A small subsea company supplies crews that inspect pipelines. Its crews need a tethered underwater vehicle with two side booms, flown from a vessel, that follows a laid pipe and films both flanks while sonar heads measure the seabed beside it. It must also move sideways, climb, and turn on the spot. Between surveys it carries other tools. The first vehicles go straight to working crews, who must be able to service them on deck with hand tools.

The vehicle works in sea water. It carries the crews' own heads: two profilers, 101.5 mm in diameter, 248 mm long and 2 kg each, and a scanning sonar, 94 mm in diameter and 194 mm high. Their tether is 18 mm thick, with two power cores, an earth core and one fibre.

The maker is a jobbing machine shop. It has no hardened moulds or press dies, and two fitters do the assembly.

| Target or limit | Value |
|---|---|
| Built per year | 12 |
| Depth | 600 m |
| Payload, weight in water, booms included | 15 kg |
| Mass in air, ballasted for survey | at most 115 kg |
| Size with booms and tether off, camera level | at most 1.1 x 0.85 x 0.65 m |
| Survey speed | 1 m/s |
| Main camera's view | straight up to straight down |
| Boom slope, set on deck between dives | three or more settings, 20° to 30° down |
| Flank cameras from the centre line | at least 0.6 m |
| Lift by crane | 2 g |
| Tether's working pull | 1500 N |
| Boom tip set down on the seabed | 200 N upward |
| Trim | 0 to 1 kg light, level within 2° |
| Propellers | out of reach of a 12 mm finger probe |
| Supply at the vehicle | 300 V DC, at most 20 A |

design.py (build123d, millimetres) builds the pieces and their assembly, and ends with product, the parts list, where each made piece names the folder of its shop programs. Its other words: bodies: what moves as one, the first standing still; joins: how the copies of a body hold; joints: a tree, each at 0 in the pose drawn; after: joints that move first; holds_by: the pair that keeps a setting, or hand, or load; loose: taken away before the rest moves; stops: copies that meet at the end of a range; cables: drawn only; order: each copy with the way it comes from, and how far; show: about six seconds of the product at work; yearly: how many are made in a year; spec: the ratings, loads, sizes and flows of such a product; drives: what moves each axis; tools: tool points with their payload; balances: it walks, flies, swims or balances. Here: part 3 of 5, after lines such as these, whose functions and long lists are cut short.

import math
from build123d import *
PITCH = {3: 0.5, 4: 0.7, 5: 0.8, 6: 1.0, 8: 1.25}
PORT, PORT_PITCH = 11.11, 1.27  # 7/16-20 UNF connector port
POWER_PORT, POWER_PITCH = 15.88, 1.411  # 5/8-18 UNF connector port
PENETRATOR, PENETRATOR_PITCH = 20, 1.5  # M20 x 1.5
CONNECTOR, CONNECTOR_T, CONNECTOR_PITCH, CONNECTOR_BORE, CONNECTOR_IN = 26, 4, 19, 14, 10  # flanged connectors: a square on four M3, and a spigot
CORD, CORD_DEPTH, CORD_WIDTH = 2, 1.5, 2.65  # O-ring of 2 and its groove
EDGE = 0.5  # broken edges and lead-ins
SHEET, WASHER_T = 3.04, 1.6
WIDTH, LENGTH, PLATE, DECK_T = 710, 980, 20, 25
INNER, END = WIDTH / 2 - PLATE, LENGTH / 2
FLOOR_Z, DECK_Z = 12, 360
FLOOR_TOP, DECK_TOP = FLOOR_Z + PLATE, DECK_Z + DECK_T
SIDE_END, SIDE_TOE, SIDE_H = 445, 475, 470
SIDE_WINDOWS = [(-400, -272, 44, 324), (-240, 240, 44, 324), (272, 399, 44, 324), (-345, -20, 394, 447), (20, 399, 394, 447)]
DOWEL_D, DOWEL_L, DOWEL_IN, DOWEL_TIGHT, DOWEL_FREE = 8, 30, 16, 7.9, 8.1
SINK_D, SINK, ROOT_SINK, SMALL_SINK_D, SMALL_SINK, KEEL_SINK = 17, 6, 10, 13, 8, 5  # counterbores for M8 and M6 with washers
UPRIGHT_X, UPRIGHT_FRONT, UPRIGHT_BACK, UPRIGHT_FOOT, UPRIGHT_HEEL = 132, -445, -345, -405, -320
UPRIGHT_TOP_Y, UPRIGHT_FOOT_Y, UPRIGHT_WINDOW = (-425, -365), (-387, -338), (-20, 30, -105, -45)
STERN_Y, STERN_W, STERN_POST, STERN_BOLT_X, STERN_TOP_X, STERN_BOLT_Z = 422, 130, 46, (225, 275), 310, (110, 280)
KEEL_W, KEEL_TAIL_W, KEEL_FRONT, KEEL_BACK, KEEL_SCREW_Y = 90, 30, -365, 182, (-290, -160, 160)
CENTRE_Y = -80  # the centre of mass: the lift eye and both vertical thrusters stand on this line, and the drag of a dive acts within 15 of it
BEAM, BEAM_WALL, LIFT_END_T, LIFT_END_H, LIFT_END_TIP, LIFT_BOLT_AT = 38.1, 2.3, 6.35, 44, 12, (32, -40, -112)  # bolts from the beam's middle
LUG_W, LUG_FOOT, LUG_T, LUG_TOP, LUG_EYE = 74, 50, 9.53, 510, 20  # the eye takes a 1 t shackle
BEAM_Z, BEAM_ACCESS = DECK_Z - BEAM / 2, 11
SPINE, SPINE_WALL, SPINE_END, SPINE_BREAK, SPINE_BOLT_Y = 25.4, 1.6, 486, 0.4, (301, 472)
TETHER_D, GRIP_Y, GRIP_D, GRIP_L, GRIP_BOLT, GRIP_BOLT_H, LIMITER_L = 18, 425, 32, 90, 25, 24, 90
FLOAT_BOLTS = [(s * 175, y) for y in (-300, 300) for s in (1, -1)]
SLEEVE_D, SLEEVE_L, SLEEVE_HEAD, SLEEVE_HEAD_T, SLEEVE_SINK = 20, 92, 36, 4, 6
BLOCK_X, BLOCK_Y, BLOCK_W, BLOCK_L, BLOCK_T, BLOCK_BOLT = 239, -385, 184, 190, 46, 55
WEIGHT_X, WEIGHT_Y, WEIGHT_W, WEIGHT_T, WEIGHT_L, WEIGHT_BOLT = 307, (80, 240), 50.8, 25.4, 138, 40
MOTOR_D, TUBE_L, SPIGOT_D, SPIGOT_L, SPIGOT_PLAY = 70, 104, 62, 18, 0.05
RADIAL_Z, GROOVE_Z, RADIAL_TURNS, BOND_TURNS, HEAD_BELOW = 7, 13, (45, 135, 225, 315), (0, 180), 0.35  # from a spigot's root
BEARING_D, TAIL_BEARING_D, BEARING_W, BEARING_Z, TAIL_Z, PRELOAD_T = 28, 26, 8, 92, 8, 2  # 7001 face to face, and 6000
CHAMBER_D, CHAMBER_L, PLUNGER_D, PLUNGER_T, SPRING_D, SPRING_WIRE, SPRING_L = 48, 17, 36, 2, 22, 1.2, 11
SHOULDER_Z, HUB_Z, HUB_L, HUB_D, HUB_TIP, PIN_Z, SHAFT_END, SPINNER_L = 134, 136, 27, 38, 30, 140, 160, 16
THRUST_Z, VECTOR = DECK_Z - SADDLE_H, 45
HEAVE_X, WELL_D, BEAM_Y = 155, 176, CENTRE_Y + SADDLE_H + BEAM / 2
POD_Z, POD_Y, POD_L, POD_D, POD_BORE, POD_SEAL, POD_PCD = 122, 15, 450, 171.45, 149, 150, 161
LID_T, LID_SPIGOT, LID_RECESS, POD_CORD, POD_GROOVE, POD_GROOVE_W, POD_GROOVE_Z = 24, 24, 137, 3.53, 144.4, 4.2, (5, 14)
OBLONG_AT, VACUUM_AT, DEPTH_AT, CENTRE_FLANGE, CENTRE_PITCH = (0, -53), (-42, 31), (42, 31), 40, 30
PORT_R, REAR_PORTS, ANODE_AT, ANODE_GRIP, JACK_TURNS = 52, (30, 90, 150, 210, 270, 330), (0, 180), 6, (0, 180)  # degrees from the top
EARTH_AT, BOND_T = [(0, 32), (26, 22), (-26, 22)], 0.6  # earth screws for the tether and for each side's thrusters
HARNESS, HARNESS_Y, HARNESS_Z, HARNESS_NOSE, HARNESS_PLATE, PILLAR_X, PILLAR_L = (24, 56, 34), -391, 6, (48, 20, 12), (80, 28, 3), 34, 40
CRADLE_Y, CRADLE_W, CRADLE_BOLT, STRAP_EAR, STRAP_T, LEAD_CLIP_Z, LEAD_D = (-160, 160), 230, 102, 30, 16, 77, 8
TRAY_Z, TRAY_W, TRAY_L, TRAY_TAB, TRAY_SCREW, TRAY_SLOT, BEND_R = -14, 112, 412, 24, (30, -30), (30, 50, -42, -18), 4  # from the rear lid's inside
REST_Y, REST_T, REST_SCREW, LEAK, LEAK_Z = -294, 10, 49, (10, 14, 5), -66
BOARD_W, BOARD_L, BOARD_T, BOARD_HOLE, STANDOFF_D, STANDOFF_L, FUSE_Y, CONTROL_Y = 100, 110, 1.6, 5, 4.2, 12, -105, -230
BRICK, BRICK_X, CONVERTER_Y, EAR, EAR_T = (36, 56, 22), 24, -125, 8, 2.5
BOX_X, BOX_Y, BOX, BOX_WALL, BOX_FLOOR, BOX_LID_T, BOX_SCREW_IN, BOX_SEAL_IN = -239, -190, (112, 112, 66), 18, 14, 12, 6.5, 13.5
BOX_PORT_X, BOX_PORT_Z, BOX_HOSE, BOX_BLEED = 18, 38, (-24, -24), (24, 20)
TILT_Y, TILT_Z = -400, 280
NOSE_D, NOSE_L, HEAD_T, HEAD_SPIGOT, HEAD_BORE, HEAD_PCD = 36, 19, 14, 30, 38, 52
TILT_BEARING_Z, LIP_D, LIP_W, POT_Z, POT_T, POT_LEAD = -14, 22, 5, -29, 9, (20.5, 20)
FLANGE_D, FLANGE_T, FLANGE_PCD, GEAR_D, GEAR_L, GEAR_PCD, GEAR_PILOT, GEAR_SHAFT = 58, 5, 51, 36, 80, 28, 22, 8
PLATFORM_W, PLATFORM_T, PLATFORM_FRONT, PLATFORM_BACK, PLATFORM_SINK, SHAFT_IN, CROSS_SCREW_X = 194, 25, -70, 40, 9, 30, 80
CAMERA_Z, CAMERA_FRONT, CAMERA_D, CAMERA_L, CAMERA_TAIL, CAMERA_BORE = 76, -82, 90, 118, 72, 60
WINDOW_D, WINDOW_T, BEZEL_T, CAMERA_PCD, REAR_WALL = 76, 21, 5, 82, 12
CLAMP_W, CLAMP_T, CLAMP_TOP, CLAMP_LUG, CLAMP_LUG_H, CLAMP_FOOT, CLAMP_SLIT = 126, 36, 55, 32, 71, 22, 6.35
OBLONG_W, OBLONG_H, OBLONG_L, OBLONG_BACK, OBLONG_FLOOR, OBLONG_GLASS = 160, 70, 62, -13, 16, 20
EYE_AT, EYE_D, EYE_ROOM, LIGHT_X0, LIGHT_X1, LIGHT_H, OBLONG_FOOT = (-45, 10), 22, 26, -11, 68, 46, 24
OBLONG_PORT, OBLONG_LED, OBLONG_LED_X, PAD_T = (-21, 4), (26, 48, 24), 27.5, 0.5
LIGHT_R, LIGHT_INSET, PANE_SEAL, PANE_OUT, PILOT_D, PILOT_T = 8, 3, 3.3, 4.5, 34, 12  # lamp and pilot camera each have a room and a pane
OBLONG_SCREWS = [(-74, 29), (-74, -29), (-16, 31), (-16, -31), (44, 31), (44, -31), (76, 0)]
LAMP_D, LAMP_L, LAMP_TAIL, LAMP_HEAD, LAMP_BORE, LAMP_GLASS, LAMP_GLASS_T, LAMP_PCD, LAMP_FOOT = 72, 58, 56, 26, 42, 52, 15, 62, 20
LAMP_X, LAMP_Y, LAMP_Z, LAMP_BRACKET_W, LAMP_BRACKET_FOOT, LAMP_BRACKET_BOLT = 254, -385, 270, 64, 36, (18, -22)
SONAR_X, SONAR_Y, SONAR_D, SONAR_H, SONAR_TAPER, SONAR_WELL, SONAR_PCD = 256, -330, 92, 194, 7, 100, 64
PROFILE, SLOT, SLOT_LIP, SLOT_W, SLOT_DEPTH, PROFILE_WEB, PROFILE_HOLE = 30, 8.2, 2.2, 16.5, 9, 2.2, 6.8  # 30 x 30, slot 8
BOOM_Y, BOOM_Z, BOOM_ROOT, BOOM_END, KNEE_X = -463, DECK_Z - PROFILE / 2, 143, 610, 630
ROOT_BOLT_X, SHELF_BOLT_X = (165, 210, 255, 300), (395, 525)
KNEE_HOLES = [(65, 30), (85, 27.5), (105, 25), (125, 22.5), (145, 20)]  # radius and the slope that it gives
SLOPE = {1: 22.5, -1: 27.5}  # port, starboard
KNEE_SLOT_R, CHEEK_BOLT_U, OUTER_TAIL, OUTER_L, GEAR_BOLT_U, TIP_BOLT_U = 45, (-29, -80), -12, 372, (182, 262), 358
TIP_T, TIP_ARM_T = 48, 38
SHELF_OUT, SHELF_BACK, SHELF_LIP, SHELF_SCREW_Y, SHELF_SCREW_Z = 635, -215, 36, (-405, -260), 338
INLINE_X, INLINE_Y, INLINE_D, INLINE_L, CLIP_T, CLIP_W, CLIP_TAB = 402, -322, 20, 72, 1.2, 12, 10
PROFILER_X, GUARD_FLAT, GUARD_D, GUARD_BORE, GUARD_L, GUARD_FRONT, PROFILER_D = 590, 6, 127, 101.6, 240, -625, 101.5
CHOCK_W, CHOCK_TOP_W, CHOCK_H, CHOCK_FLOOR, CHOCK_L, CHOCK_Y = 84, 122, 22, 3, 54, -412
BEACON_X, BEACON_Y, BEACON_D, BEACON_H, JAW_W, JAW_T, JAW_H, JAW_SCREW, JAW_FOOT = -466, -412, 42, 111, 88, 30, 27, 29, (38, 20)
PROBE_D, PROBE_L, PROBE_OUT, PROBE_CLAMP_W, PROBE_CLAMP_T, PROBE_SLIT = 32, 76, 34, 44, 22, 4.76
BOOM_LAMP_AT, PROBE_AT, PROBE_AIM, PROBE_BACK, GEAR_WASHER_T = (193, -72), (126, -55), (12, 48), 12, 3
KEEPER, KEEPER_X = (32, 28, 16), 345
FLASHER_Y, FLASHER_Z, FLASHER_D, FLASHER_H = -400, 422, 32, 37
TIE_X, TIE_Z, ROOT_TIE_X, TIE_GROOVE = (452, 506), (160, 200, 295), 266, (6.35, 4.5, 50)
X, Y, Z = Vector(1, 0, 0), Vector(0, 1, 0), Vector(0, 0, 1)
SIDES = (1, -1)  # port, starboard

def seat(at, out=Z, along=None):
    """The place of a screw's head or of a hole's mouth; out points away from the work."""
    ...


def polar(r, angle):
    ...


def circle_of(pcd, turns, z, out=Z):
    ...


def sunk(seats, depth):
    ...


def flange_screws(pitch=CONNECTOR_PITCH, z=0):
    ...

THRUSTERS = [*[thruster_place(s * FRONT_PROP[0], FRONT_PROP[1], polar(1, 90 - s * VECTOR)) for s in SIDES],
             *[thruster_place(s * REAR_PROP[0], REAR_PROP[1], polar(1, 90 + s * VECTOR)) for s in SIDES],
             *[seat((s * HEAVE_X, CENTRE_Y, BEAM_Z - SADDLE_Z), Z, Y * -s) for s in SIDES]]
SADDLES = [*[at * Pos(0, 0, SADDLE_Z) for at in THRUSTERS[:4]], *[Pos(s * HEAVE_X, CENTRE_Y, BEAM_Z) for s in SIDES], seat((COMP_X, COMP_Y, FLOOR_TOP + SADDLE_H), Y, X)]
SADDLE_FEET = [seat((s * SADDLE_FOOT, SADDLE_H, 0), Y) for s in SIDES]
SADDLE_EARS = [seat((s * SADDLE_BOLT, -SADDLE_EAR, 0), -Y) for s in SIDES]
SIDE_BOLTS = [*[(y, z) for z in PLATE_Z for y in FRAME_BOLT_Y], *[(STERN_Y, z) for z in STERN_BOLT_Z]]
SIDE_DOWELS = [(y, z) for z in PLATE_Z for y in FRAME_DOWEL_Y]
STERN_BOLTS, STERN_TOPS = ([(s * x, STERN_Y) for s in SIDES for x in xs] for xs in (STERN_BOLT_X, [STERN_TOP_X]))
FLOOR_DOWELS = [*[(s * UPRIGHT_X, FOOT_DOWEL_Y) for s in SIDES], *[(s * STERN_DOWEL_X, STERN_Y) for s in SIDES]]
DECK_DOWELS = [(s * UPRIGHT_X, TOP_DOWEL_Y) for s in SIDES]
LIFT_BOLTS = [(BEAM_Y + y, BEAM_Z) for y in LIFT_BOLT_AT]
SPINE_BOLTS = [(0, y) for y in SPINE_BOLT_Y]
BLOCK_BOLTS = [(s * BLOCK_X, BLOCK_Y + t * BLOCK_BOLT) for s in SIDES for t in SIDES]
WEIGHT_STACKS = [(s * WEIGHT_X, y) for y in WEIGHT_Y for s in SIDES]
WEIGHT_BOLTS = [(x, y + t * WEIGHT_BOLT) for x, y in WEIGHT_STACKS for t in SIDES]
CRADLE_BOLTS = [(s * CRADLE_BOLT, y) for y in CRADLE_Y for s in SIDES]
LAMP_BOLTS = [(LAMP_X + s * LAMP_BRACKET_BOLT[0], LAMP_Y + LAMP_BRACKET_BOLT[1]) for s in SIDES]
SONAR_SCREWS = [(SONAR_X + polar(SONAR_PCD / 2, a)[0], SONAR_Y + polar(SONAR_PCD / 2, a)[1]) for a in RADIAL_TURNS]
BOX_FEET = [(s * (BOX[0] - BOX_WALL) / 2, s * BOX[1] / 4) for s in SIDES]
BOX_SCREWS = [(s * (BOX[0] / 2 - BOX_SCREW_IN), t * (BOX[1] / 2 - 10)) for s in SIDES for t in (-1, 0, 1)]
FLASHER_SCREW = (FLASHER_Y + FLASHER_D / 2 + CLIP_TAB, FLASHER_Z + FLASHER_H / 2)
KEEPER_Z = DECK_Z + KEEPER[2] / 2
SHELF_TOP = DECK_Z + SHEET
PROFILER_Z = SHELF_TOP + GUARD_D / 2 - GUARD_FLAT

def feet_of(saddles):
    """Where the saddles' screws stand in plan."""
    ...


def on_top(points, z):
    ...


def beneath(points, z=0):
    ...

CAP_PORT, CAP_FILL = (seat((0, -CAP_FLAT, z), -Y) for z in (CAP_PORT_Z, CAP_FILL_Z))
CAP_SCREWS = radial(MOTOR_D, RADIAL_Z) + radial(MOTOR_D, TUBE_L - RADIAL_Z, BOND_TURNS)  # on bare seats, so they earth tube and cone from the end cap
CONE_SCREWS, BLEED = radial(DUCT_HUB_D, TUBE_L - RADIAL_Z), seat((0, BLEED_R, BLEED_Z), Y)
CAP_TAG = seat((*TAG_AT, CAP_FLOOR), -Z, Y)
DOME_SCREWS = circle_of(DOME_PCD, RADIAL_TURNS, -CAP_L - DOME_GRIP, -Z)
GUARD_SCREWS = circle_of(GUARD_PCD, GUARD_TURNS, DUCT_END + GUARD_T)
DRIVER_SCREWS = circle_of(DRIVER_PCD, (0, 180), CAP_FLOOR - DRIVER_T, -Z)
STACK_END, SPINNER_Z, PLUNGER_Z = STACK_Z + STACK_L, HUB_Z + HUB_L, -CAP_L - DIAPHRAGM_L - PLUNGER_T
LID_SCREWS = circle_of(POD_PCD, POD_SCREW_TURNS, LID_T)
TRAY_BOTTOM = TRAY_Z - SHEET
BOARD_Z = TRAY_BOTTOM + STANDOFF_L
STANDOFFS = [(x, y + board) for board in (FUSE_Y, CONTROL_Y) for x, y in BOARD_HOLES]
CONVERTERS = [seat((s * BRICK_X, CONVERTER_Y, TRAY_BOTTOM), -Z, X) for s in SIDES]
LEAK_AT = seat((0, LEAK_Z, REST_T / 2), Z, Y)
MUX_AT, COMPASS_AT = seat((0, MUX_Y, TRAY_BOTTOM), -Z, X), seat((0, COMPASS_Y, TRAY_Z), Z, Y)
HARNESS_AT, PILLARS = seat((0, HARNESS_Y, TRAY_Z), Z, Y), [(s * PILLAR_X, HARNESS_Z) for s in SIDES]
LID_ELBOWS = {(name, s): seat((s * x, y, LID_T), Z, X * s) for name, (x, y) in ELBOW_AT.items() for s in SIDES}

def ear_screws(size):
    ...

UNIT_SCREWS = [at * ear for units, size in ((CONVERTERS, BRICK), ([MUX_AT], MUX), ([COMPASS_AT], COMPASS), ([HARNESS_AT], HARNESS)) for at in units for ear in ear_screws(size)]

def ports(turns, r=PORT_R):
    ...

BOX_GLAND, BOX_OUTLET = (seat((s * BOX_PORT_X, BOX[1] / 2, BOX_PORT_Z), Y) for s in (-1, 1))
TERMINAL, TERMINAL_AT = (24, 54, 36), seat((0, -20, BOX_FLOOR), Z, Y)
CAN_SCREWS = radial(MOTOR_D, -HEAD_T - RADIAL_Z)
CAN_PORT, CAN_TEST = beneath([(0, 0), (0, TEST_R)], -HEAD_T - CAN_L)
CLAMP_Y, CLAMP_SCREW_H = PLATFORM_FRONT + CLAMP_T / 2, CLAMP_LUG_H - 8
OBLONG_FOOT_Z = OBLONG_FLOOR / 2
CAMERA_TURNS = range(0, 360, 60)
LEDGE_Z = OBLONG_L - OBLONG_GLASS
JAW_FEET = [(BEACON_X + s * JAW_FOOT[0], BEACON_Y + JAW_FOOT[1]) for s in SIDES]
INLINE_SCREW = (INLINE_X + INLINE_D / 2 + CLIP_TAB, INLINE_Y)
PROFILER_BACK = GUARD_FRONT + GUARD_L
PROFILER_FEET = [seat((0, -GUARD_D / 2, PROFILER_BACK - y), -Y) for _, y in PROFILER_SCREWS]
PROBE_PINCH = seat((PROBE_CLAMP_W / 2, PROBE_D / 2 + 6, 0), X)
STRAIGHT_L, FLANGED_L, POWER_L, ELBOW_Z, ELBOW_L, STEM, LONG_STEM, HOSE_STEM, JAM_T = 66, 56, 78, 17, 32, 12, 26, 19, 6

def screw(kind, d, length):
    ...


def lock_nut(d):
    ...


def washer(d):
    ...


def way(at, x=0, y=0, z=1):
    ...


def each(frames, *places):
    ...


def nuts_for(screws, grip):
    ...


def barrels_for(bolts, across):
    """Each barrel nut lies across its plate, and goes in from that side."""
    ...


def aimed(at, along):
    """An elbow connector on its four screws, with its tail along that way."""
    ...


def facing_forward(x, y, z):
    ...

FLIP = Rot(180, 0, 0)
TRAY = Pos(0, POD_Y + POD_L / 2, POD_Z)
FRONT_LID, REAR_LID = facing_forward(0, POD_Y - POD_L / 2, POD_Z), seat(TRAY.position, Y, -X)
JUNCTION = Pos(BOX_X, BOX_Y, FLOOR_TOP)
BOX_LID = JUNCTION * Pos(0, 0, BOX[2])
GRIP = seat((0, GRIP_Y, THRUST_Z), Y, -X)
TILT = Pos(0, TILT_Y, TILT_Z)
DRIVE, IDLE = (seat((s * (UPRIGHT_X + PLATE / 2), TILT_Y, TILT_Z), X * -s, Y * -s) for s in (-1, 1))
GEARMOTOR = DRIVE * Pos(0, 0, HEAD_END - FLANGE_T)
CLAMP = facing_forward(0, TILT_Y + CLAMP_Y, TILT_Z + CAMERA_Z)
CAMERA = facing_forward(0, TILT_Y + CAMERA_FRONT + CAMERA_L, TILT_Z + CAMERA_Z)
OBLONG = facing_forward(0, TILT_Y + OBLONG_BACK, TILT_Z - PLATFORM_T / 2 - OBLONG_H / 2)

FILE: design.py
LED_ARRAY = OBLONG * Pos(OBLONG_LED_X, 0, OBLONG_FLOOR + PAD_T) * Rot(0, 0, 90)
SONAR = Pos(SONAR_X, SONAR_Y, DECK_TOP)
KNEES = [seat((s * KNEE_X, BOOM_Y, BOOM_Z), Y * -s, X * s) for s in SIDES]
OUTERS = [at * Rot(0, 0, -SLOPE[s]) for at, s in zip(KNEES, SIDES)]
LOCK_R = [next(r for r, slope in KNEE_HOLES if slope == SLOPE[s]) for s in SIDES]
CHEEK_FACE = PROFILE / 2 + SHEET
LAMPS = [facing_forward(LAMP_X, LAMP_Y, LAMP_Z), OUTERS[1] * seat((*BOOM_LAMP_AT, PROFILE / 2), -Z, Y)]
PROBE_AIMS = [Vector(*polar(1, 180 + SLOPE[1] + PROBE_AIM[1]), 0), Vector(*polar(1, -90 - PROBE_AIM[0]), 0)]
PROBES = [at * seat((*uw, z - PROBE_OUT), aim, aim.cross(Z)) for at, uw, z, aim in zip(OUTERS, [(GEAR_BOLT_U[0], 0), PROBE_AT], (-PROFILE / 2, PROFILE / 2), PROBE_AIMS)]
PROFILERS = [facing_forward(s * PROFILER_X, PROFILER_BACK, PROFILER_Z) for s in SIDES]
PROFILER_L = GUARD_L + 8
BEACON = Pos(BEACON_X, BEACON_Y, SHELF_TOP)
FLASHER = seat((WIDTH / 2 + CLIP_T + FLASHER_D / 2, FLASHER_Y, FLASHER_SCREW[1]), -Z, Y)
INLINES = [seat((s * INLINE_X, INLINE_Y, SHELF_TOP + CLIP_T + INLINE_D / 2), Y * -s, X * s) for s in SIDES]
LEAD_CLIPS = [seat((s * (CRADLE_W / 2 + CLIP_T + LEAD_D / 2), y, LEAD_CLIP_Z - CLIP_TAB - LEAD_D / 2), Y * s, Z) for s in SIDES for y in CRADLE_Y]
REST = TRAY * facing_forward(0, REST_Y, 0)
EARTHS = [TRAY * facing_forward(x, 0, z) for x, z in EARTH_AT] + each(THRUSTERS, CAP_TAG)
HARNESS_PLUG = FRONT_LID * seat((0, HARNESS_Z, -PILLAR_L), -Z, X)
POST_Y = (SIDE_WINDOWS[0][0] - SIDE_END) / 2

THRUSTER_PLUGS = each(THRUSTERS, CAP_PORT)
POD_ELBOW = {port: FRONT_LID * at for port, at in LID_ELBOWS.items()}
POD_CENTRE, POD_OBLONG = each([FRONT_LID], Pos(0, 0, LID_T), Pos(*OBLONG_AT, LID_T))
TILT_PLUG = aimed(DRIVE * CAN_PORT, Y)
CAMERA_PLUG, OBLONG_PLUG = aimed(CAMERA * FLIP, Z), aimed(OBLONG * Pos(*OBLONG_PORT, 0) * FLIP, -X)
LAMP_PLUGS = [aimed(LAMPS[0] * FLIP, -Z), aimed(LAMPS[1] * FLIP, way(OUTERS[1], -1, 0, 0))]
ELBOWS = [*POD_ELBOW.values(), TILT_PLUG, CAMERA_PLUG, OBLONG_PLUG, *LAMP_PLUGS]
ANODES = each([REAR_LID], *ports(ANODE_AT, PORT_R + 4))
SHELF_ANODES = [seat((s * (WIDTH / 2 + SHEET), y, SHELF_SCREW_Z), X * s) for s in SIDES for y in SHELF_SCREW_Y]  # they guard shelves, booms and knees

SIDE_SEATS = [seat((s * (WIDTH / 2 - SINK), y, z), X * s) for s in SIDES for y, z in SIDE_BOLTS]
FOOT_SEATS = beneath([(s * UPRIGHT_X, y) for s in SIDES for y in UPRIGHT_FOOT_Y], FLOOR_Z + SINK)
TOP_SEATS = on_top([(s * UPRIGHT_X, y) for s in SIDES for y in UPRIGHT_TOP_Y], DECK_Z + PLATE - SINK)
LEVEL_SEATS = [at for at in SIDE_SEATS if abs(at.position.Y - STERN_Y) > 1]
STERN_SEATS = [at for at in SIDE_SEATS if abs(at.position.Y - STERN_Y) <= 1]
STERN_ENDS = beneath(STERN_BOLTS, FLOOR_Z + SINK) + on_top(STERN_TOPS, DECK_Z + PLATE - SINK)
ROOT_NUTS = [(s * x, BOOM_Y) for s in SIDES for x in ROOT_BOLT_X]
SHELF_NUTS = [(s * x, BOOM_Y) for s in SIDES for x in SHELF_BOLT_X]


def through_boom(frames, us, face):
    """Bolts that go in from the front."""
    return [at * seat((u, 0, s * face), Z * s) for at, s in zip(frames, SIDES) for u in us]


# Each screw: standard, size, length and places. In metal threads they are set with thread lock; through-bolts have nylon-insert nuts.
SCREWS = {
    "Side bolt": ("ISO7380", 8, 45, LEVEL_SEATS + STERN_SEATS),
    "Stern bolt": ("ISO7380", 8, 45, STERN_ENDS),
    "Upright bolt": ("ISO7380", 8, 45, FOOT_SEATS + TOP_SEATS),
    "Lift bolt": ("ISO7380", 8, 25, [seat((s * (WIDTH / 2 - SINK), y, z), X * s) for s in SIDES for y, z in LIFT_BOLTS]),
    "Spine bolt": ("ISO4762", 6, 55, on_top(SPINE_BOLTS, DECK_TOP - SMALL_SINK)),
    "Keel screw": ("ISO7380", 6, 25, beneath([(0, y) for y in KEEL_SCREW_Y], KEEL_SINK)),
    "Float bolt": ("ISO4762", 8, 110, on_top(FLOAT_BOLTS, DECK_TOP + SLEEVE_L + SLEEVE_HEAD_T - SLEEVE_SINK)),
    "Block bolt": ("ISO4762", 8, 120, on_top(BLOCK_BOLTS, FLOOR_TOP + SLEEVE_L + SLEEVE_HEAD_T - SLEEVE_SINK)),
    "Weight bolt": ("ISO4762", 8, 80, on_top(WEIGHT_BOLTS, FLOOR_TOP + 2 * WEIGHT_T)),
    "Cradle screw": ("ISO7380", 8, 35, beneath(CRADLE_BOLTS, FLOOR_Z + SINK)),
    "Strap screw": ("ISO4762", 8, 50, on_top(CRADLE_BOLTS, POD_Z + STRAP_EAR)),
    "Deck screw": ("ISO4762", 6, 35, on_top(feet_of(SADDLES[:4]), DECK_TOP - SMALL_SINK)),
    "Beam screw": ("ISO4762", 6, 16, each(SADDLES[4:6], *sunk(SADDLE_FEET, -BEAM_WALL))),
    "Floor screw": ("ISO4762", 6, 30, beneath(feet_of(SADDLES[6:]) + [(BOX_X + x, BOX_Y + y) for x, y in BOX_FEET], FLOOR_Z + SMALL_SINK)),
    "Cap screw": ("ISO10642", 4, 10, sunk(each(THRUSTERS, *CAP_SCREWS) + each([DRIVE], *CAN_SCREWS), HEAD_BELOW)),
    "Cone screw": ("ISO7380", 4, 16, each(THRUSTERS, *CONE_SCREWS)),
    "Dome screw": ("ISO4762", 3, 16, each(THRUSTERS, *DOME_SCREWS)),
    "Driver screw": ("ISO4762", 3, 20, each(THRUSTERS, *DRIVER_SCREWS)),
    "Lid screw": ("ISO4762", 5, 35, each([FRONT_LID, REAR_LID], *sunk(LID_SCREWS, -BOND_T))),
    "Connector screw": ("ISO4762", 3, 10, each([*ELBOWS, POD_OBLONG], *flange_screws(z=CONNECTOR_T)) + each([POD_CENTRE], *flange_screws(CENTRE_PITCH, CONNECTOR_T))),
    "Pillar screw": ("ISO4762", 4, 10, each([HARNESS_PLUG], *on_top([(x, 0) for x, _ in PILLARS], HARNESS_PLATE[2]))),
    "Anode screw": ("ISO4762", 6, 16, sunk(ANODES, -ANODE_GRIP)),
    "Chassis screw": ("ISO4762", 4, 12, each([TRAY], *[seat((s * TRAY_SCREW[0], -SHEET, TRAY_SCREW[1]), -Y) for s in SIDES], *on_top([(s * REST_SCREW, REST_Y) for s in SIDES], TRAY_Z))),
    "Earth screw": ("ISO4762", 4, 8, sunk(EARTHS, -0.8)),
    "Unit screw": ("ISO7380", 3, 10, each([TRAY], *UNIT_SCREWS)),
    "Board screw": ("ISO7380", 3, 10, each([TRAY], *on_top(STANDOFFS, BOARD_Z + BOARD_T))),

    "Ear screw": ("ISO7380", 3, 10, [at * ear for at, size in ((JUNCTION * TERMINAL_AT, TERMINAL), (LED_ARRAY, OBLONG_LED), (REST * LEAK_AT, LEAK)) for ear in ear_screws(size)]),
    "Lead clip screw": ("ISO7380", 5, 16, [seat((s * (CRADLE_W / 2 + 2 * CLIP_T), y, LEAD_CLIP_Z), X * s) for s in SIDES for y in CRADLE_Y]),
    "Box screw": ("ISO4762", 5, 25, each([BOX_LID], *on_top(BOX_SCREWS, BOX_LID_T))),
    "Grip bolt": ("ISO4762", 6, 40, each([GRIP], *[seat((SPINE / 2 + SHEET, GRIP_BOLT_H, s * GRIP_BOLT), X) for s in SIDES])),
    "Head screw": ("ISO7380", 5, 30, each([DRIVE, IDLE], *circle_of(HEAD_PCD, RADIAL_TURNS, PLATE))),
    "Flange screw": ("ISO4762", 3, 12, each([GEARMOTOR], *circle_of(FLANGE_PCD, RADIAL_TURNS, 0, -Z))),
    "Gearmotor screw": ("ISO4762", 3, 10, each([GEARMOTOR], *circle_of(GEAR_PCD, (0, 90, 180, 270), FLANGE_T))),
    "Cross screw": ("ISO7380", 5, 25, each([TILT], *on_top([(s * CROSS_SCREW_X, 0) for s in SIDES], PLATFORM_T / 2))),
    "Platform screw": ("ISO4762", 6, 30, each([TILT], *beneath([(s * CLAMP_FOOT, CLAMP_Y) for s in SIDES], PLATFORM_SINK - PLATFORM_T / 2),
                                              *on_top([(s * OBLONG_FOOT, OBLONG_BACK - OBLONG_FOOT_Z) for s in SIDES], PLATFORM_T / 2 - PLATFORM_SINK))),
    "Clamp screw": ("ISO4762", 5, 55, [CLAMP * seat((CLAMP_LUG, CLAMP_SCREW_H, 0), X)]),
    "Bezel screw": ("ISO10642", 3, 12, each([CAMERA], *circle_of(CAMERA_PCD, CAMERA_TURNS, CAMERA_L + BEZEL_T)) + each(LAMPS, *circle_of(LAMP_PCD, RADIAL_TURNS, LAMP_L + BEZEL_T))),
    "Window screw": ("ISO7380", 3, 10, each([OBLONG], *on_top(OBLONG_SCREWS, OBLONG_L + SHEET))),
    "Lamp screw": ("ISO7380", 5, 12, each(LAMPS, *circle_of(2 * LAMP_FOOT, (0, 180), -SHEET, -Z))),
    "Bracket bolt": ("ISO4762", 6, 30, on_top(LAMP_BOLTS, DECK_TOP - SMALL_SINK)),
    "Sonar screw": ("ISO4762", 5, 35, beneath(SONAR_SCREWS, DECK_Z)),
    "Root bolt": ("ISO7380", 8, 25, on_top(ROOT_NUTS, DECK_TOP - ROOT_SINK)),
    "Shelf screw": ("ISO7380", 8, 10, on_top(SHELF_NUTS, SHELF_TOP)),
    "Shelf bolt": ("ISO7380", 6, 25, sunk(SHELF_ANODES, -ANODE_GRIP)),
    "Keeper screw": ("ISO4762", 6, 35, [seat((s * KEEPER_X, -SIDE_END - KEEPER[1] + 6, KEEPER_Z), -Y) for s in SIDES]),
    "Cheek bolt": ("ISO7380", 6, 45, through_boom(KNEES, (*CHEEK_BOLT_U, 0), CHEEK_FACE)),
    "Slot bolt": ("ISO7380", 6, 45, through_boom(OUTERS, [KNEE_SLOT_R], CHEEK_FACE)),
    "Tip bolt": ("ISO7380", 6, 55, through_boom(OUTERS, [TIP_BOLT_U], TIP_T / 2)),
    "Gear bolt": ("ISO7380", 6, 45, [at * seat((u, 0, s * (PROFILE / 2 + GEAR_WASHER_T)), Z * s) for at, s, us in zip(OUTERS, SIDES, (GEAR_BOLT_U[:1], GEAR_BOLT_U)) for u in us]),
    "Swivel screw": ("ISO7380", 6, 16, [OUTERS[1] * seat((*PROBE_AT, CHEEK_FACE))]),
    "Pinch screw": ("ISO4762", 4, 40, each(PROBES, PROBE_PINCH)),
    "Profiler bolt": ("ISO7380", 6, 55, beneath([(s * PROFILER_X, BOOM_Y) for s in SIDES], DECK_Z - PROFILE - GEAR_WASHER_T)),
    "Chock screw": ("ISO7380", 6, 20, beneath([(s * PROFILER_X, CHOCK_Y) for s in SIDES], DECK_Z)),
    "Seat screw": ("ISO7380", 5, 16, beneath(JAW_FEET, DECK_Z) + [seat((WIDTH / 2 + 2 * CLIP_T, *FLASHER_SCREW), X)]),
    "Jaw screw": ("ISO4762", 5, 40, each([BEACON], *[seat((s * JAW_SCREW, 5 - JAW_T, JAW_H / 2), -Y) for s in SIDES])),
    "Clip screw": ("ISO7380", 5, 12, on_top([(s * INLINE_SCREW[0], INLINE_SCREW[1]) for s in SIDES], SHELF_TOP + 2 * CLIP_T)),
}
PLACES = {name: places for name, (*_, places) in SCREWS.items()}

# The heads of these bolts bear on plastics through washers.
WASHERS = {f"{bolt.split()[0]} washer": bolt for bolt in (
    "Side bolt", "Stern bolt", "Upright bolt", "Lift bolt", "Spine bolt", "Root bolt", "Bracket bolt", "Cradle screw", "Deck screw", "Floor screw", "Keel screw", "Platform screw")}
PLACES |= {name: PLACES[bolt] for name, bolt in WASHERS.items()} | {bolt: sunk(PLACES[bolt], -WASHER_T) for bolt in WASHERS.values()}

# Each lock nut: its bolt, and the grip between them.
LOCK_NUTS = {
    "Block nut": ("Block bolt", SLEEVE_L + SLEEVE_HEAD_T - SLEEVE_SINK + PLATE), "Weight nut": ("Weight bolt", 2 * WEIGHT_T + PLATE),
    "Grip nut": ("Grip bolt", SPINE + 2 * SHEET), "Spine nut": ("Spine bolt", WASHER_T + DECK_T - SMALL_SINK + SPINE),
    "Bracket nut": ("Bracket bolt", WASHER_T + DECK_T - SMALL_SINK + SHEET),
    "Cheek nut": ("Cheek bolt", 2 * CHEEK_FACE), "Slot nut": ("Slot bolt", 2 * CHEEK_FACE), "Tip nut": ("Tip bolt", TIP_T),
    "Gear nut": ("Gear bolt", PROFILE + GEAR_WASHER_T + SHEET), "Clip nut": ("Clip screw", SHEET + 2 * CLIP_T), "Unit nut": ("Unit screw", EAR_T + SHEET),
}
PLACES |= {name: nuts_for(PLACES[bolt], grip) for name, (bolt, grip) in LOCK_NUTS.items()}
PLACES["Gear nut"] = PLACES["Gear nut"][1:]  # the first bolt goes into the port camera's clamp
THRUST_BEARINGS = each(THRUSTERS, Pos(0, 0, BEARING_Z), Pos(0, 0, BEARING_Z + BEARING_W))
TILT_BEARINGS = each([DRIVE], Pos(0, 0, TILT_BEARING_Z), Pos(0, 0, TILT_BEARING_Z + BEARING_W))
PLACES |= {
    "Port side": [seat((INNER, 0, 0), X, Y)], "Starboard side": [seat((-INNER, 0, 0), -X, -Y)],
    "Floor": [Pos(0, 0, FLOOR_Z)], "Deck": [Pos(0, 0, DECK_Z)], "Keel": [Pos()],
    "Upright": [seat((s * UPRIGHT_X - PLATE / 2, TILT_Y, TILT_Z), X, Y) for s in SIDES],
    "Stern plate": [seat((s * INNER, STERN_Y - s * PLATE / 2, FLOOR_TOP), Y * s, X * -s) for s in SIDES],
    "Barrel nut": [*barrels_for(LEVEL_SEATS, Z), *barrels_for(FOOT_SEATS + TOP_SEATS, X),
                   *[nut for s in SIDES for nut in barrels_for([at for at in STERN_SEATS + STERN_ENDS if at.position.X * s > 0], Y * s)]],
    "Dowel": [*[seat((s * (INNER - DOWEL_IN), y, z), X * s) for s in SIDES for y, z in SIDE_DOWELS], *beneath(FLOOR_DOWELS, FLOOR_TOP + DOWEL_IN), *on_top(DECK_DOWELS, DECK_Z - DOWEL_IN)],
    "Lift beam": [Pos(0, BEAM_Y, BEAM_Z)], "Lift arm": [Pos(0, BEAM_Y - BEAM / 2, BEAM_Z)], "Lift lug": [facing_forward(0, CENTRE_Y + LUG_T / 2, DECK_Z)],
    "Lift end": [seat((x, BEAM_Y, BEAM_Z), X, Y) for x in (INNER - LIFT_END_T, -INNER)],
    "Tow spine": [Pos(0, 0, DECK_Z - SPINE / 2)], "Spine sleeve": [Pos(x, y, DECK_Z - SPINE / 2) for x, y in SPINE_BOLTS],
    "Tow cheek": [seat((x, GRIP_Y, THRUST_Z), X, Y) for x in (SPINE / 2, -SPINE / 2 - SHEET)],
    "Float skin": [Pos(0, 0, DECK_TOP)], "Float core": [Pos(0, 0, DECK_TOP)],
    "Trim block": [Pos(s * BLOCK_X, BLOCK_Y, FLOOR_TOP + k * BLOCK_T) for k in (0, 1) for s in SIDES],
    "Foam sleeve": on_top(BLOCK_BOLTS, FLOOR_TOP) + on_top(FLOAT_BOLTS, DECK_TOP),
    "Trim weight": [Pos(x, y, FLOOR_TOP + k * WEIGHT_T) for k in (0, 1) for x, y in WEIGHT_STACKS],
    **{name: THRUSTERS for name in ("Motor tube", "Output cone", "End cap", "Motor driver", "Dome", "Diaphragm", "Plunger", "Thruster shaft", "Stator", "Rotor", "Seal seat", "Seal head", "Spinner", "Duct", "Guard")},
    "Port propeller": THRUSTERS[::2], "Starboard propeller": THRUSTERS[1::2], "Saddle": SADDLES, "Saddle cap": SADDLES, "Saddle screw": each(SADDLES, *SADDLE_EARS),
    "Thrust bearing inner": THRUST_BEARINGS, "Thrust bearing outer": THRUST_BEARINGS,
    "Tail bearing inner": each(THRUSTERS, Pos(0, 0, TAIL_Z)), "Tail bearing outer": each(THRUSTERS, Pos(0, 0, TAIL_Z)),
    "Shaft circlip": each(THRUSTERS, Pos(0, 0, BEARING_Z + 2 * BEARING_W)) + [DRIVE * Pos(0, 0, TILT_BEARING_Z + 2 * BEARING_W)],
    "Bearing spring": each(THRUSTERS, Pos(0, 0, BEARING_Z - PRELOAD_T)),
    "Bore circlip": each(THRUSTERS, Pos(0, 0, BEARING_Z - PRELOAD_T) * FLIP) + [DRIVE * Pos(0, 0, TILT_BEARING_Z) * FLIP],
    "Motor O-ring": each(THRUSTERS, Pos(0, 0, GROOVE_Z + CORD_WIDTH / 2), Pos(0, 0, TUBE_L - GROOVE_Z - CORD_WIDTH / 2)) + [DRIVE * Pos(0, 0, -HEAD_T - GROOVE_Z - CORD_WIDTH / 2)],
    "Drive pin": each(THRUSTERS, seat((-10, 0, PIN_Z), X)), "Guard screw": each(THRUSTERS, *GUARD_SCREWS), "Plunger spring": each(THRUSTERS, Pos(0, 0, PLUNGER_Z - SPRING_L)),
    "Hub washer": each(THRUSTERS, Pos(0, 0, SHOULDER_Z)), "Spinner screw": each(THRUSTERS, Pos(0, 0, SPINNER_Z + SPINNER_L / 2)),
    "Fill valve": each(THRUSTERS, CAP_FILL), "Fill plug": [*each(THRUSTERS, BLEED), BOX_LID * Pos(*BOX_BLEED, BOX_LID_T), DRIVE * CAN_TEST],
    "Pod tube": [facing_forward(0, POD_Y, POD_Z)], "Front lid": [FRONT_LID], "Rear lid": [REAR_LID], "Bond washer": each([FRONT_LID, REAR_LID], *LID_SCREWS),
    "Pod O-ring": each([FRONT_LID, REAR_LID], *[Pos(0, 0, -z - POD_GROOVE_W / 2) for z in POD_GROOVE_Z]),
    "Pod cradle": [facing_forward(0, y + PLATE / 2, POD_Z) for y in CRADLE_Y], "Pod strap": [facing_forward(0, y + PLATE / 2, POD_Z) for y in CRADLE_Y],
    "Chassis": [TRAY], "Chassis rest": [REST], "Leak probe": [REST * LEAK_AT], "Earth tag": EARTHS, "Standoff": each([TRAY], *on_top(STANDOFFS, TRAY_BOTTOM)),
    "Fuse board": [TRAY * Pos(0, FUSE_Y, BOARD_Z)], "Control board": [TRAY * Pos(0, CONTROL_Y, BOARD_Z)],
    "Converter 24 V": [TRAY * CONVERTERS[0]], "Converter 12 V": [TRAY * CONVERTERS[1]],
    "Multiplexer": [TRAY * MUX_AT], "Compass": [TRAY * COMPASS_AT],
    "Harness socket": [TRAY * HARNESS_AT], "Harness plug": [HARNESS_PLUG], "Harness pillar": each([FRONT_LID], *beneath(PILLARS)),
    "Depth sensor": [FRONT_LID * Pos(*DEPTH_AT, LID_T)], "Vacuum plug": [FRONT_LID * Pos(*VACUUM_AT, LID_T)], "Anode": ANODES + SHELF_ANODES,
    "Elbow connector": ELBOWS, "Flange connector": [POD_OBLONG], "Camera connector": [POD_CENTRE],
    "Straight connector": [*each([REAR_LID], *ports(REAR_PORTS)), *each([SONAR, *PROFILERS], FLIP), *THRUSTER_PLUGS],
    "Power connector": [REAR_LID * Pos(0, 0, LID_T), JUNCTION * BOX_OUTLET],
    "Junction box": [JUNCTION], "Box O-ring": sunk([BOX_LID], CORD_DEPTH / 2), "Box lid": [BOX_LID], "Terminal block": [JUNCTION * TERMINAL_AT],
    "Tether gland": [JUNCTION * BOX_GLAND], "Hose elbow": [BOX_LID * Pos(*BOX_HOSE, BOX_LID_T)], "Compensator": [SADDLES[6]], "Tether grip": [GRIP],
    "Gland nut": nuts_for([JUNCTION * BOX_GLAND], BOX_WALL), "Outlet nut": nuts_for([JUNCTION * BOX_OUTLET], BOX_WALL), "Hose nut": [BOX_LID * Pos(*BOX_HOSE, 0) * FLIP],
    "Tilt head": [DRIVE], "Tilt can": [DRIVE], "Tilt shaft": [DRIVE], "Potentiometer": [DRIVE], "Potentiometer hub": [DRIVE],
    "Motor flange": [GEARMOTOR], "Tilt gearmotor": [GEARMOTOR], "Tilt gearmotor shaft": [GEARMOTOR],
    "Tilt bearing inner": TILT_BEARINGS, "Tilt bearing outer": TILT_BEARINGS, "Lip seal": each([DRIVE], *[Pos(0, 0, NOSE_L - EDGE - k * LIP_W) for k in (2, 1)]),
    "Grommet": [GEARMOTOR * Pos(*polar(*POT_LEAD), 0)], "Tilt bush": [IDLE], "Tilt axle": [IDLE], "Platform": [TILT], "Camera clamp": [CLAMP],
    "Camera housing": [CAMERA], "Zoom camera": [CAMERA], "Camera port": [CAMERA * Pos(0, 0, CAMERA_L - WINDOW_T)], "Camera bezel": [CAMERA * Pos(0, 0, CAMERA_L)],
    "Camera O-ring": [CAMERA * Pos(0, 0, CAMERA_L - WINDOW_T / 2)],
    "Oblong housing": [OBLONG], "Oblong O-ring": [OBLONG * Pos(0, 0, LEDGE_Z + CORD_DEPTH / 2)], "Oblong window": [OBLONG * Pos(0, 0, OBLONG_L) * FLIP],
    "Pilot port": [OBLONG * Pos(*EYE_AT, OBLONG_L - PILOT_T)], "Pilot O-ring": [OBLONG * Pos(*EYE_AT, OBLONG_L - PILOT_T / 2)],
    "Oblong bezel": [OBLONG * Pos(0, 0, OBLONG_L)], "LED array": [LED_ARRAY], "Thermal pad": sunk([LED_ARRAY], PAD_T), "Pilot camera": [OBLONG * Pos(*EYE_AT, OBLONG_FLOOR)],
    "Lamp body": LAMPS, "LED module": LAMPS, "Lamp port": each(LAMPS, Pos(0, 0, LAMP_L - LAMP_GLASS_T)), "Lamp O-ring": each(LAMPS, Pos(0, 0, LAMP_L - LAMP_GLASS_T / 2)),
    "Lamp bezel": each(LAMPS, Pos(0, 0, LAMP_L)), "Lamp bracket": [Pos(LAMP_X, LAMP_Y, LAMP_Z)],
    "Sonar": [SONAR], "Sonar transducer": [SONAR], "Profiler": PROFILERS, "Profiler transducer": PROFILERS, "Profiler guard": PROFILERS,
    "Profiler chock": [facing_forward(s * PROFILER_X, CHOCK_Y, PROFILER_Z) for s in SIDES],
    "Inner boom": KNEES, "Outer boom": OUTERS, "Boom tip": OUTERS, "Knee cheek": each(KNEES, Pos(0, 0, PROFILE / 2), Pos(0, 0, -CHEEK_FACE)),
    "Lock pin": [at * seat((r, 0, -s * CHEEK_FACE), Z * -s) for at, s, r in zip(OUTERS, SIDES, LOCK_R)],
    "T-nut": on_top(ROOT_NUTS + SHELF_NUTS, DECK_Z), "Gear washer": sunk(PLACES["Gear bolt"] + PLACES["Profiler bolt"], GEAR_WASHER_T),
    "Port shelf": [Pos(0, 0, DECK_Z)], "Starboard shelf": [Pos(0, 0, DECK_Z)], "Boom keeper": [facing_forward(s * KEEPER_X, -SIDE_END, KEEPER_Z) for s in SIDES],
    "Boom bracket": [OUTERS[1] * Pos(0, 0, PROFILE / 2)], "Probe clamp": PROBES, "Boom camera": [PROBES[0] * Pos(0, 0, -PROBE_BACK) * Rot(0, 0, 90), PROBES[1]],
    "Beacon": [BEACON], "Beacon seat": [BEACON], "Beacon jaw": [BEACON * Rot(0, 0, 180)], "Flasher": [FLASHER], "Flasher clip": [FLASHER],
    "Inline connector": INLINES, "Inline clip": INLINES, "Lead clip": LEAD_CLIPS,
    "Cable tie": [seat((s * x, BOOM_Y, DECK_Z - PROFILE), X, Y) for s in SIDES for x in TIE_X], "Post tie": [seat((-INNER, POST_Y, z), Z, Y) for z in TIE_Z],
    "Root tie": [seat((ROOT_TIE_X, BOOM_Y, DECK_Z - PROFILE), X, Y)],
}


def copies(name, piece):
    return [at * piece for at in PLACES[name]]


def screws(name):
    return copies(name, screw(*SCREWS[name][:3]))


def washers(name):
    return copies(name, washer(SCREWS[WASHERS[name]][1]))


def nuts(name):
    return copies(name, lock_nut(SCREWS[LOCK_NUTS[name][0]][1]))


# ======== The pieces
PP, POM, AL, AL_SHEET, STEEL = "PP", "acetal (POM)", "aluminium 6061-T6", "aluminium 5052-H32", "stainless steel 316"
WHITE, BLACK, RUBBER, BRIGHT = "#ececf4 plastic", "#1c1c20 plastic", "black rubber", "stainless steel"
ANODISED, GREY, SATIN = "black anodised", "#34343c anodised", "aluminium"
A4 = {"material": STEEL, "finish": BRIGHT}
THRUSTER_MOTOR = "frameless brushless motor 60 x 50, 300 V 520 W, 2 N m, with Hall sensors"
TILT_MOTOR = "DC gear motor 36 mm, 24 V 12 W, 516:1, with encoder, holding brake and slip clutch 8 N m"


def unit(name, finish, grams, threads=None):
    return {"bought": name, "finish": finish, "grams": grams} | ({"threads": threads} if threads else {})


def tapped(d, start, end, pitch=None):
    return [{"male": False, "d": d, "pitch": pitch or PITCH[d], "from": start, "to": end}]


def stem(d=PORT, pitch=PORT_PITCH, length=STEM):
    return [{"male": True, "d": d, "pitch": pitch, "from": [0, 0, 0], "to": [0, 0, -length]}]


def socket():
    return tapped(PORT, (0, 0, 0), (0, 0, STEM + 2), PORT_PITCH)


TIE = unit("cable tie 200 x 5", BLACK, 1) | {"flexible": True, "material": "PA6"}
MADE = {
    "Port side": (PP, WHITE), "Starboard side": (PP, WHITE), "Floor": (PP, WHITE), "Deck": (PP, WHITE), "Upright": (PP, WHITE), "Stern plate": (PP, WHITE),
    "Keel": (PP, WHITE), "Lift beam": (STEEL, BRIGHT), "Lift end": (STEEL, BRIGHT), "Lift lug": (STEEL, BRIGHT), "Lift arm": (STEEL, BRIGHT),
    "Tow spine": (STEEL, BRIGHT), "Spine sleeve": (STEEL, BRIGHT), "Tow cheek": (STEEL, BRIGHT), "Float skin": ("ASA", "#f5b81e plastic"),
    "Float core": ("foam", "#d8c9a0 plastic"), "Trim block": ("foam", "#1e1e22 plastic"), "Foam sleeve": (POM, BLACK), "Trim weight": (STEEL, BRIGHT),
    "Motor tube": (AL, ANODISED), "Output cone": (AL, ANODISED), "End cap": (AL, ANODISED), "Dome": (POM, BLACK), "Plunger": (POM, WHITE),
    "Thruster shaft": (STEEL, BRIGHT), "Port propeller": ("PA12", BLACK), "Starboard propeller": ("PA12", BLACK), "Spinner": (POM, BLACK),
    "Duct": ("PA12", "#17384c plastic"), "Guard": ("PA12", BLACK), "Saddle": (POM, BLACK), "Saddle cap": (POM, BLACK), "Pod tube": (AL, ANODISED),
    "Front lid": (AL, ANODISED), "Rear lid": (AL, ANODISED), "Pod cradle": (POM, BLACK), "Pod strap": (PP, BLACK), "Chassis": (AL_SHEET, "aluminium"),
    "Chassis rest": (POM, WHITE), "Control board": ("FR4", "green plastic"), "Fuse board": ("FR4", "green plastic"), "Junction box": (POM, BLACK),
    "Box lid": (POM, BLACK), "Tilt head": (AL, ANODISED), "Tilt can": (AL, ANODISED), "Motor flange": (AL, "aluminium"), "Tilt shaft": (STEEL, BRIGHT),
    "Tilt axle": (STEEL, BRIGHT), "Tilt bush": (POM, BLACK), "Platform": (POM, WHITE), "Camera clamp": (POM, WHITE), "Camera housing": (AL, GREY),
    "Camera port": ("acrylic", "clear"), "Camera bezel": (AL, GREY), "Oblong housing": (AL, "white paint"), "Oblong window": ("acrylic", "clear"),
    "Pilot port": ("acrylic", "clear"), "Oblong bezel": (AL_SHEET, "white paint"), "Lamp body": (AL, ANODISED), "Lamp port": ("acrylic", "clear"), "Lamp bezel": (AL, ANODISED),
    "Lamp bracket": (AL_SHEET, ANODISED), "Inner boom": ("aluminium 6063-T6", SATIN), "Outer boom": ("aluminium 6063-T6", SATIN), "Knee cheek": (AL_SHEET, SATIN),
    "Boom tip": (POM, WHITE), "Port shelf": (AL_SHEET, GREY), "Starboard shelf": (AL_SHEET, GREY), "Boom keeper": (POM, BLACK), "Profiler chock": (POM, WHITE),
    "Profiler guard": ("HDPE", BLACK), "Beacon seat": (POM, WHITE), "Beacon jaw": (POM, WHITE), "Probe clamp": (POM, "#9a9ca6 plastic"),
    "Boom bracket": (AL_SHEET, "aluminium"),
}
BOUGHT = {
    "Barrel nut": unit("slotted barrel nut M8 14 x 16, A4", BRIGHT, 13, tapped(8, (0, 0, 7), (0, 0, -7))),
    "Dowel": {"bought": f"ISO2338 {DOWEL_D}x{DOWEL_L}", **A4},
    "T-nut": unit("T-slot nut M8 for slot 8, A4", BRIGHT, 11, tapped(8, (0, 0, -0.6), (0, 0, -8.2))),
    "Stator": unit(THRUSTER_MOTOR, "copper", 620),
    "Rotor": unit(THRUSTER_MOTOR, "steel", 230),
    "Thrust bearing inner": unit("angular contact ball bearing 7001, 12 x 28 x 8", "steel", 7),
    "Thrust bearing outer": unit("angular contact ball bearing 7001, 12 x 28 x 8", "steel", 14),
    "Tail bearing inner": {"bought": "BEARING 6000"},
    "Tail bearing outer": {"bought": "BEARING 6000"},
    "Shaft circlip": unit("circlip DIN 471 12 x 1, stainless", BRIGHT, 0.5) | {"flexible": True, "material": "stainless spring steel 301"},  # like the seal head that bears on it
    "Bore circlip": unit("circlip DIN 472 28 x 1.2", "steel", 1.8) | {"flexible": True},
    "Bearing spring": unit("nested wave spring for a bore of 28, 4 free, 140 N/mm", "steel", 2.5),  # 280 N on the outer rings, more than the propeller's 240 N at peak torque
    "Seal seat": unit("mechanical face seal 12 x 24, spring-loaded, carbon on ceramic", WHITE, 7),
    "Seal head": unit("mechanical face seal 12 x 24, spring-loaded, carbon on ceramic", BRIGHT, 12),
    "Diaphragm": unit("rolling diaphragm 54 x 14, NBR", RUBBER, 5) | {"material": "rubber NBR"},
    "Motor O-ring": {"bought": "ORING 59x2", "material": "rubber NBR"},
    "Drive pin": {"bought": "ISO2338 3x20", **A4},
    "Fill plug": unit("sealing screw M6 x 12 with O-ring, A4", BRIGHT, 5, stem(6, PITCH[6])),
    "Fill valve": unit("oil filling check valve M6 with face O-ring and sealing cap, A4", BRIGHT, 11, stem(6, PITCH[6])),
    "Hub washer": {"bought": "ISO7089 M10", **A4},
    "Spinner screw": unit("socket screw M4 x 20 with nylon locking patch DIN 267-28, A4", BRIGHT, 2.7, stem(4, PITCH[4], 20)),
    "Saddle screw": unit("flanged button head screw ISO 7380-2 M6 x 40, A4", BRIGHT, 9, stem(6, PITCH[6], 40)),
    "Plunger spring": unit("compression spring 1.2 x 22, 36 free, 0.66 N/mm, 316", BRIGHT, 3),
    "Guard screw": {"bought": "TAPPING 2.9x13", **A4},
    "Pod O-ring": {"bought": "ORING 144x3.53", "material": "rubber NBR"},
    "Standoff": {"bought": "STANDOFF M3x12"},
    "Bond washer": unit("serrated lock washer DIN 6798 J M5, A4", BRIGHT, 0.3),  # its teeth cut through the lid's anodising
    "Harness socket": unit("blind-mate socket in a floating mount, 50 contacts 5 A and 4 coax", "#24456e plastic", 45),
    "Harness plug": unit("blind-mate plug with guide nose, 50 contacts 5 A and 4 coax", "#24456e plastic", 30),
    "Harness pillar": unit("hexagon spacer M4 x 40, male and female", "brass", 13, stem(4, PITCH[4], 8) + tapped(4, (0, 0, PILLAR_L), (0, 0, PILLAR_L - 8))),
    "Motor driver": unit("potted brushless motor driver 300 V 4 A, input to 400 V, for oil at 100 bar, Hall inputs, current limit, isolated RS-485", "#24456e plastic", 40),
    "Converter 24 V": unit("DC-DC converter 300 V to 24 V 200 W, input 180 to 420 V", BLACK, 110),
    "Converter 12 V": unit("DC-DC converter 300 V to 12 V 100 W, input 180 to 420 V", BLACK, 110),
    "Multiplexer": unit("fibre-optic video and data multiplexer 12 V 6 W", "aluminium", 150),
    "Compass": unit("tilt-compensated compass module 5 V 0.2 W", "#a02820 plastic", 15),
    "Leak probe": unit("leak probe 5 V", "#24456e plastic", 2),
    "Earth tag": unit("ring terminal M4 for up to 6 mm2, tinned copper", "steel", 1),
    "Depth sensor": unit("depth sensor 100 bar 5 V with face O-ring", BRIGHT, 80, stem()),
    "Vacuum plug": unit("vacuum test plug with cap and O-rings", "#b0a040 plastic", 45, stem()),
    "Anode": unit("zinc anode 26 x 14", "zinc", 38),
    "Elbow connector": unit("wet-mate flanged connector with face O-ring and keyed right-angle plug, 12 pins, 300 V 5 A, shell on the earth pin", RUBBER, 50),
    "Flange connector": unit("wet-mate flanged connector with face O-ring and keyed plug, 12 pins, 300 V 5 A, shell on the earth pin", RUBBER, 50),
    "Camera connector": unit("wet-mate flanged connector with face O-ring and keyed plug, coax and 8 pins, 300 V 5 A, shell on the earth pin", BRIGHT, 100),
    "Straight connector": unit("wet-mate bulkhead connector with face O-ring, keyed plug and locking sleeve, 8 pins, 600 V 5 A", RUBBER, 55, stem()),
    "Power connector": unit("wet-mate hybrid connector with face O-ring and keyed plug, 600 V 25 A and one fibre, shell on the earth pin", RUBBER, 130, stem(POWER_PORT, POWER_PITCH, LONG_STEM)),
    "Terminal block": unit("terminal block 3 poles 600 V 30 A with fibre splice holder", "grey plastic", 60),
    "Tether gland": unit("wet-mate hybrid connector M20 x 1.5 with face O-ring and keyed plug moulded on the tether, 600 V 25 A and one fibre, shell on the earth pin", BRIGHT, 190,
                         stem(PENETRATOR, PENETRATOR_PITCH, LONG_STEM)),
    "Gland nut": unit("gland lock nut M20 x 1.5, A4", BRIGHT, 9, tapped(PENETRATOR, (0, 0, 0), (0, 0, JAM_T), PENETRATOR_PITCH)),
    "Outlet nut": unit("bulkhead nut 5/8-18 UNF, A4", BRIGHT, 10, tapped(POWER_PORT, (0, 0, 0), (0, 0, JAM_T), POWER_PITCH)),
    "Hose nut": unit("bulkhead nut 7/16-20 UNF, A4", BRIGHT, 6, tapped(PORT, (0, 0, 0), (0, 0, JAM_T), PORT_PITCH)),
    "Box O-ring": unit("O-ring 98 x 2, NBR", RUBBER, 1.2) | {"material": "rubber NBR"},
    "Hose elbow": unit("bulkhead hose elbow 7/16-20 UNF for hose 10", BRIGHT, 48, stem(length=HOSE_STEM)),
    "Compensator": unit("oil compensator 270 ml, spring-loaded", "#3a3a42 plastic", 650),
    "Tether grip": unit("tether strain grip with lug and polyurethane bend limiter, 18 mm, 5 kN", BLACK, 200),  # stays on the tether, which comes off by two bolts and its plug
    "Tilt gearmotor": unit(TILT_MOTOR, "steel", 400,
                           [t for a in (0, 90, 180, 270) for t in tapped(3, (*polar(GEAR_PCD / 2, a), 0), (*polar(GEAR_PCD / 2, a), -7))]),
    "Tilt gearmotor shaft": unit(TILT_MOTOR, "steel", 11),
    "Potentiometer": unit("hollow-shaft potentiometer 10 k, 38 x 15", "#24456e plastic", 12),
    "Potentiometer hub": unit("hollow-shaft potentiometer 10 k, 38 x 15", WHITE, 3),
    "Tilt bearing inner": {"bought": "BEARING 6001"},
    "Tilt bearing outer": {"bought": "BEARING 6001"},
    "Lip seal": unit("rotary pressure lip seal 12 x 22 x 5, 100 bar", RUBBER, 3) | {"material": "rubber NBR"},
    "Grommet": unit("sleeve grommet for a hole of 4", RUBBER, 0.1) | {"material": "silicone"},
    "Zoom camera": unit("colour zoom block camera in cage, 12 V 4 W", "#2c2c34 plastic", 210),
    "Camera O-ring": {"bought": "ORING 73x2", "material": "rubber NBR"},
    "Oblong O-ring": unit("O-ring 74 x 2, NBR", RUBBER, 0.9) | {"material": "rubber NBR"},
    "Pilot O-ring": {"bought": "ORING 31x2", "material": "rubber NBR"},
    "LED array": unit("LED array with reflectors 24 V 40 W", "#e4e8e4 plastic", 60),
    "Thermal pad": unit("thermal pad 26 x 64 x 0.5", "grey rubber", 2) | {"material": "silicone"},
    "Pilot camera": unit("low-light board camera 12 V 1 W", "#9fb0c0 plastic", 25),
    "LED module": unit("LED module with reflector 24 V 20 W", "#a8d4cc plastic", 35),
    "Lamp O-ring": {"bought": "ORING 49x2", "material": "rubber NBR"},

    "Sonar": unit("scanning sonar head 24 V 10 W with stepper motor", BLACK, 1500,
                  socket() + [t for a in RADIAL_TURNS for t in tapped(5, (*polar(SONAR_PCD / 2, a), 0), (*polar(SONAR_PCD / 2, a), 14))]),
    "Sonar transducer": unit("scanning sonar head 24 V 10 W with stepper motor", "brass", 150),
    "Profiler": unit("scanning profiler sonar head 24 V 10 W with stepper motor", BLACK, 2000,
                     socket() + [t for at in PROFILER_FEET for t in tapped(6, (0, -PROFILER_D / 2, at.position.Z), (0, 14 - PROFILER_D / 2, at.position.Z))]),
    "Profiler transducer": unit("scanning profiler sonar head 24 V 10 W with stepper motor", "brass", 150),
    "Boom camera": unit("subsea colour camera 32 x 76, 12 V 2 W", BRIGHT, 190),
    "Beacon": unit("acoustic beacon 42 x 111 with its own battery", "#6c6c7a paint", 280),
    "Flasher": unit("recovery flasher with its own battery", BLACK, 60),
    "Flasher clip": unit("P-clip 32, A4", BRIGHT, 14),
    "Inline connector": unit("wet-mate in-line connector pair with locking sleeves, 8 pins", "#d9d2d6 plastic", 45),
    "Inline clip": unit("P-clip 20, A4", BRIGHT, 10),
    "Lead clip": unit("P-clip 8, A4", BRIGHT, 5),
    "Cable tie": TIE,
    "Post tie": TIE,
    "Root tie": TIE,
    "Lock pin": unit("ball-lock pin 6 x 40, stainless", BRIGHT, 20),
    "Gear washer": unit("heavy washer DIN 7349 M6, A4", BRIGHT, 4.6),
}


# ======== Copies by name, and the steps that put them in
def names(piece, *numbers):
    return [f"{piece}-{n}" for n in numbers or range(1, len(PLACES[piece]) + 1)]


def nth(k, per):
    """The numbers of the copies that belong to the k-th of several like units."""
    return range((k - 1) * per + 1, k * per + 1)


def near(piece, test):
    return [n for n, at in enumerate(PLACES[piece], 1) if test(at.position)]


def put(what, side=None, travel=0):
    what = [what] if isinstance(what, str) else what
    return {"put": what} | ({"from": side, "travel": travel} if side else {})


def fit(piece, *numbers, travel=None, along=(0, 0, 1)):
    """Steps that bring copies in along their own axes, each after its washer."""
    steps, first = {}, [step for name, bolt in WASHERS.items() if bolt == piece for step in fit(name, *numbers)]
    for n in numbers or range(1, len(PLACES[piece]) + 1):
        side = tuple(round(v, 6) for v in way(PLACES[piece][n - 1], *along))
        steps.setdefault(side, []).append(f"{piece}-{n}")
    return first + [put(what, side, travel or (SCREWS[piece][2] + 8 if piece in SCREWS else 20)) for side, what in steps.items()]


def group(name, *steps):
    return {"group": name, "steps": [s for step in steps for s in (step if isinstance(step, list) else [step])]}


def bearing(kind, n):
    return [f"{kind} bearing inner-{n}", f"{kind} bearing outer-{n}"]


def propeller(k):
    return f"{('Starboard', 'Port')[k % 2]} propeller-{(k + 1) // 2}"


def connector(n):
    """An elbow connector goes on before its housing is filled, so that its leads are joined in the open."""
    return fit("Elbow connector", n, travel=15) + fit("Connector screw", *nth(n, 4), travel=30)


def thruster(k):
    aft = way(THRUSTERS[k - 1])
    return group(f"thruster {k}", put(f"Output cone-{k}"), put(f"Motor O-ring-{2 * k}", -aft, 15), put([f"Seal seat-{k}", f"Seal head-{k}"], -aft, 50),
                 group(f"shaft {k}", put(f"Thruster shaft-{k}"), *[put(bearing("Thrust", n), aft, 75) for n in nth(k, 2)], put(f"Shaft circlip-{k}", aft, 60)),
                 put(f"@shaft {k}", -aft, 80), put(f"Bearing spring-{k}", -aft, 90), put(f"Bore circlip-{k}", -aft, 90), put(f"Rotor-{k}", -aft, 80), put(bearing("Tail", k), -aft, 15),
                 group(f"tube {k}", put(f"Motor tube-{k}"), put(f"Stator-{k}", -aft, 90)), put(f"@tube {k}", -aft, 105),
                 group(f"cap {k}", put(f"End cap-{k}"), put(f"Motor O-ring-{2 * k - 1}", aft, 15), fit("Fill valve", k), fit("Straight connector", 9 + k)),
                 put(f"@cap {k}", -aft, 25), fit("Cap screw", *nth(k, 6)),
                 fit("Earth tag", 3 + k, travel=45), fit("Earth screw", 3 + k, travel=50), put(f"Motor driver-{k}", -aft, 45), fit("Driver screw", *nth(k, 2), travel=50),
                 *[put(f"{piece}-{k}", -aft, 40) for piece in ("Diaphragm", "Plunger", "Plunger spring", "Dome")],
                 fit("Dome screw", *nth(k, 4), travel=45), fit("Fill plug", k, travel=25), fit("Hub washer", k, travel=30), fit("Drive pin", k),
                 put(f"Duct-{k}", aft, 80), fit("Cone screw", *nth(k, 4)), put(propeller(k), aft, 50), put(f"Spinner-{k}", aft, 25), fit("Spinner screw", k, travel=28),
                 put(f"Guard-{k}", aft, 10), fit("Guard screw", *nth(k, 3)))


def hang(k):
    """A thruster goes into its saddle, and the cap after it."""
    side = way(SADDLES[k - 1], 0, -1, 0)
    return [thruster(k), put(f"@thruster {k}", side, 100), put(f"Saddle cap-{k}", side, 45), *fit("Saddle screw", *nth(k, 2), travel=45)]


def lamp(k):
    front = way(LAMPS[k - 1])
    return group(f"lamp {k}", put(f"Lamp body-{k}"), connector(11 + k), put(f"LED module-{k}", front, 45),
                 group(f"lamp port {k}", put(f"Lamp port-{k}"), put(f"Lamp O-ring-{k}", front, 12)),
                 put(f"@lamp port {k}", front, 20), put(f"Lamp bezel-{k}", front, 10), fit("Bezel screw", *[6 + n for n in nth(k, 4)]))
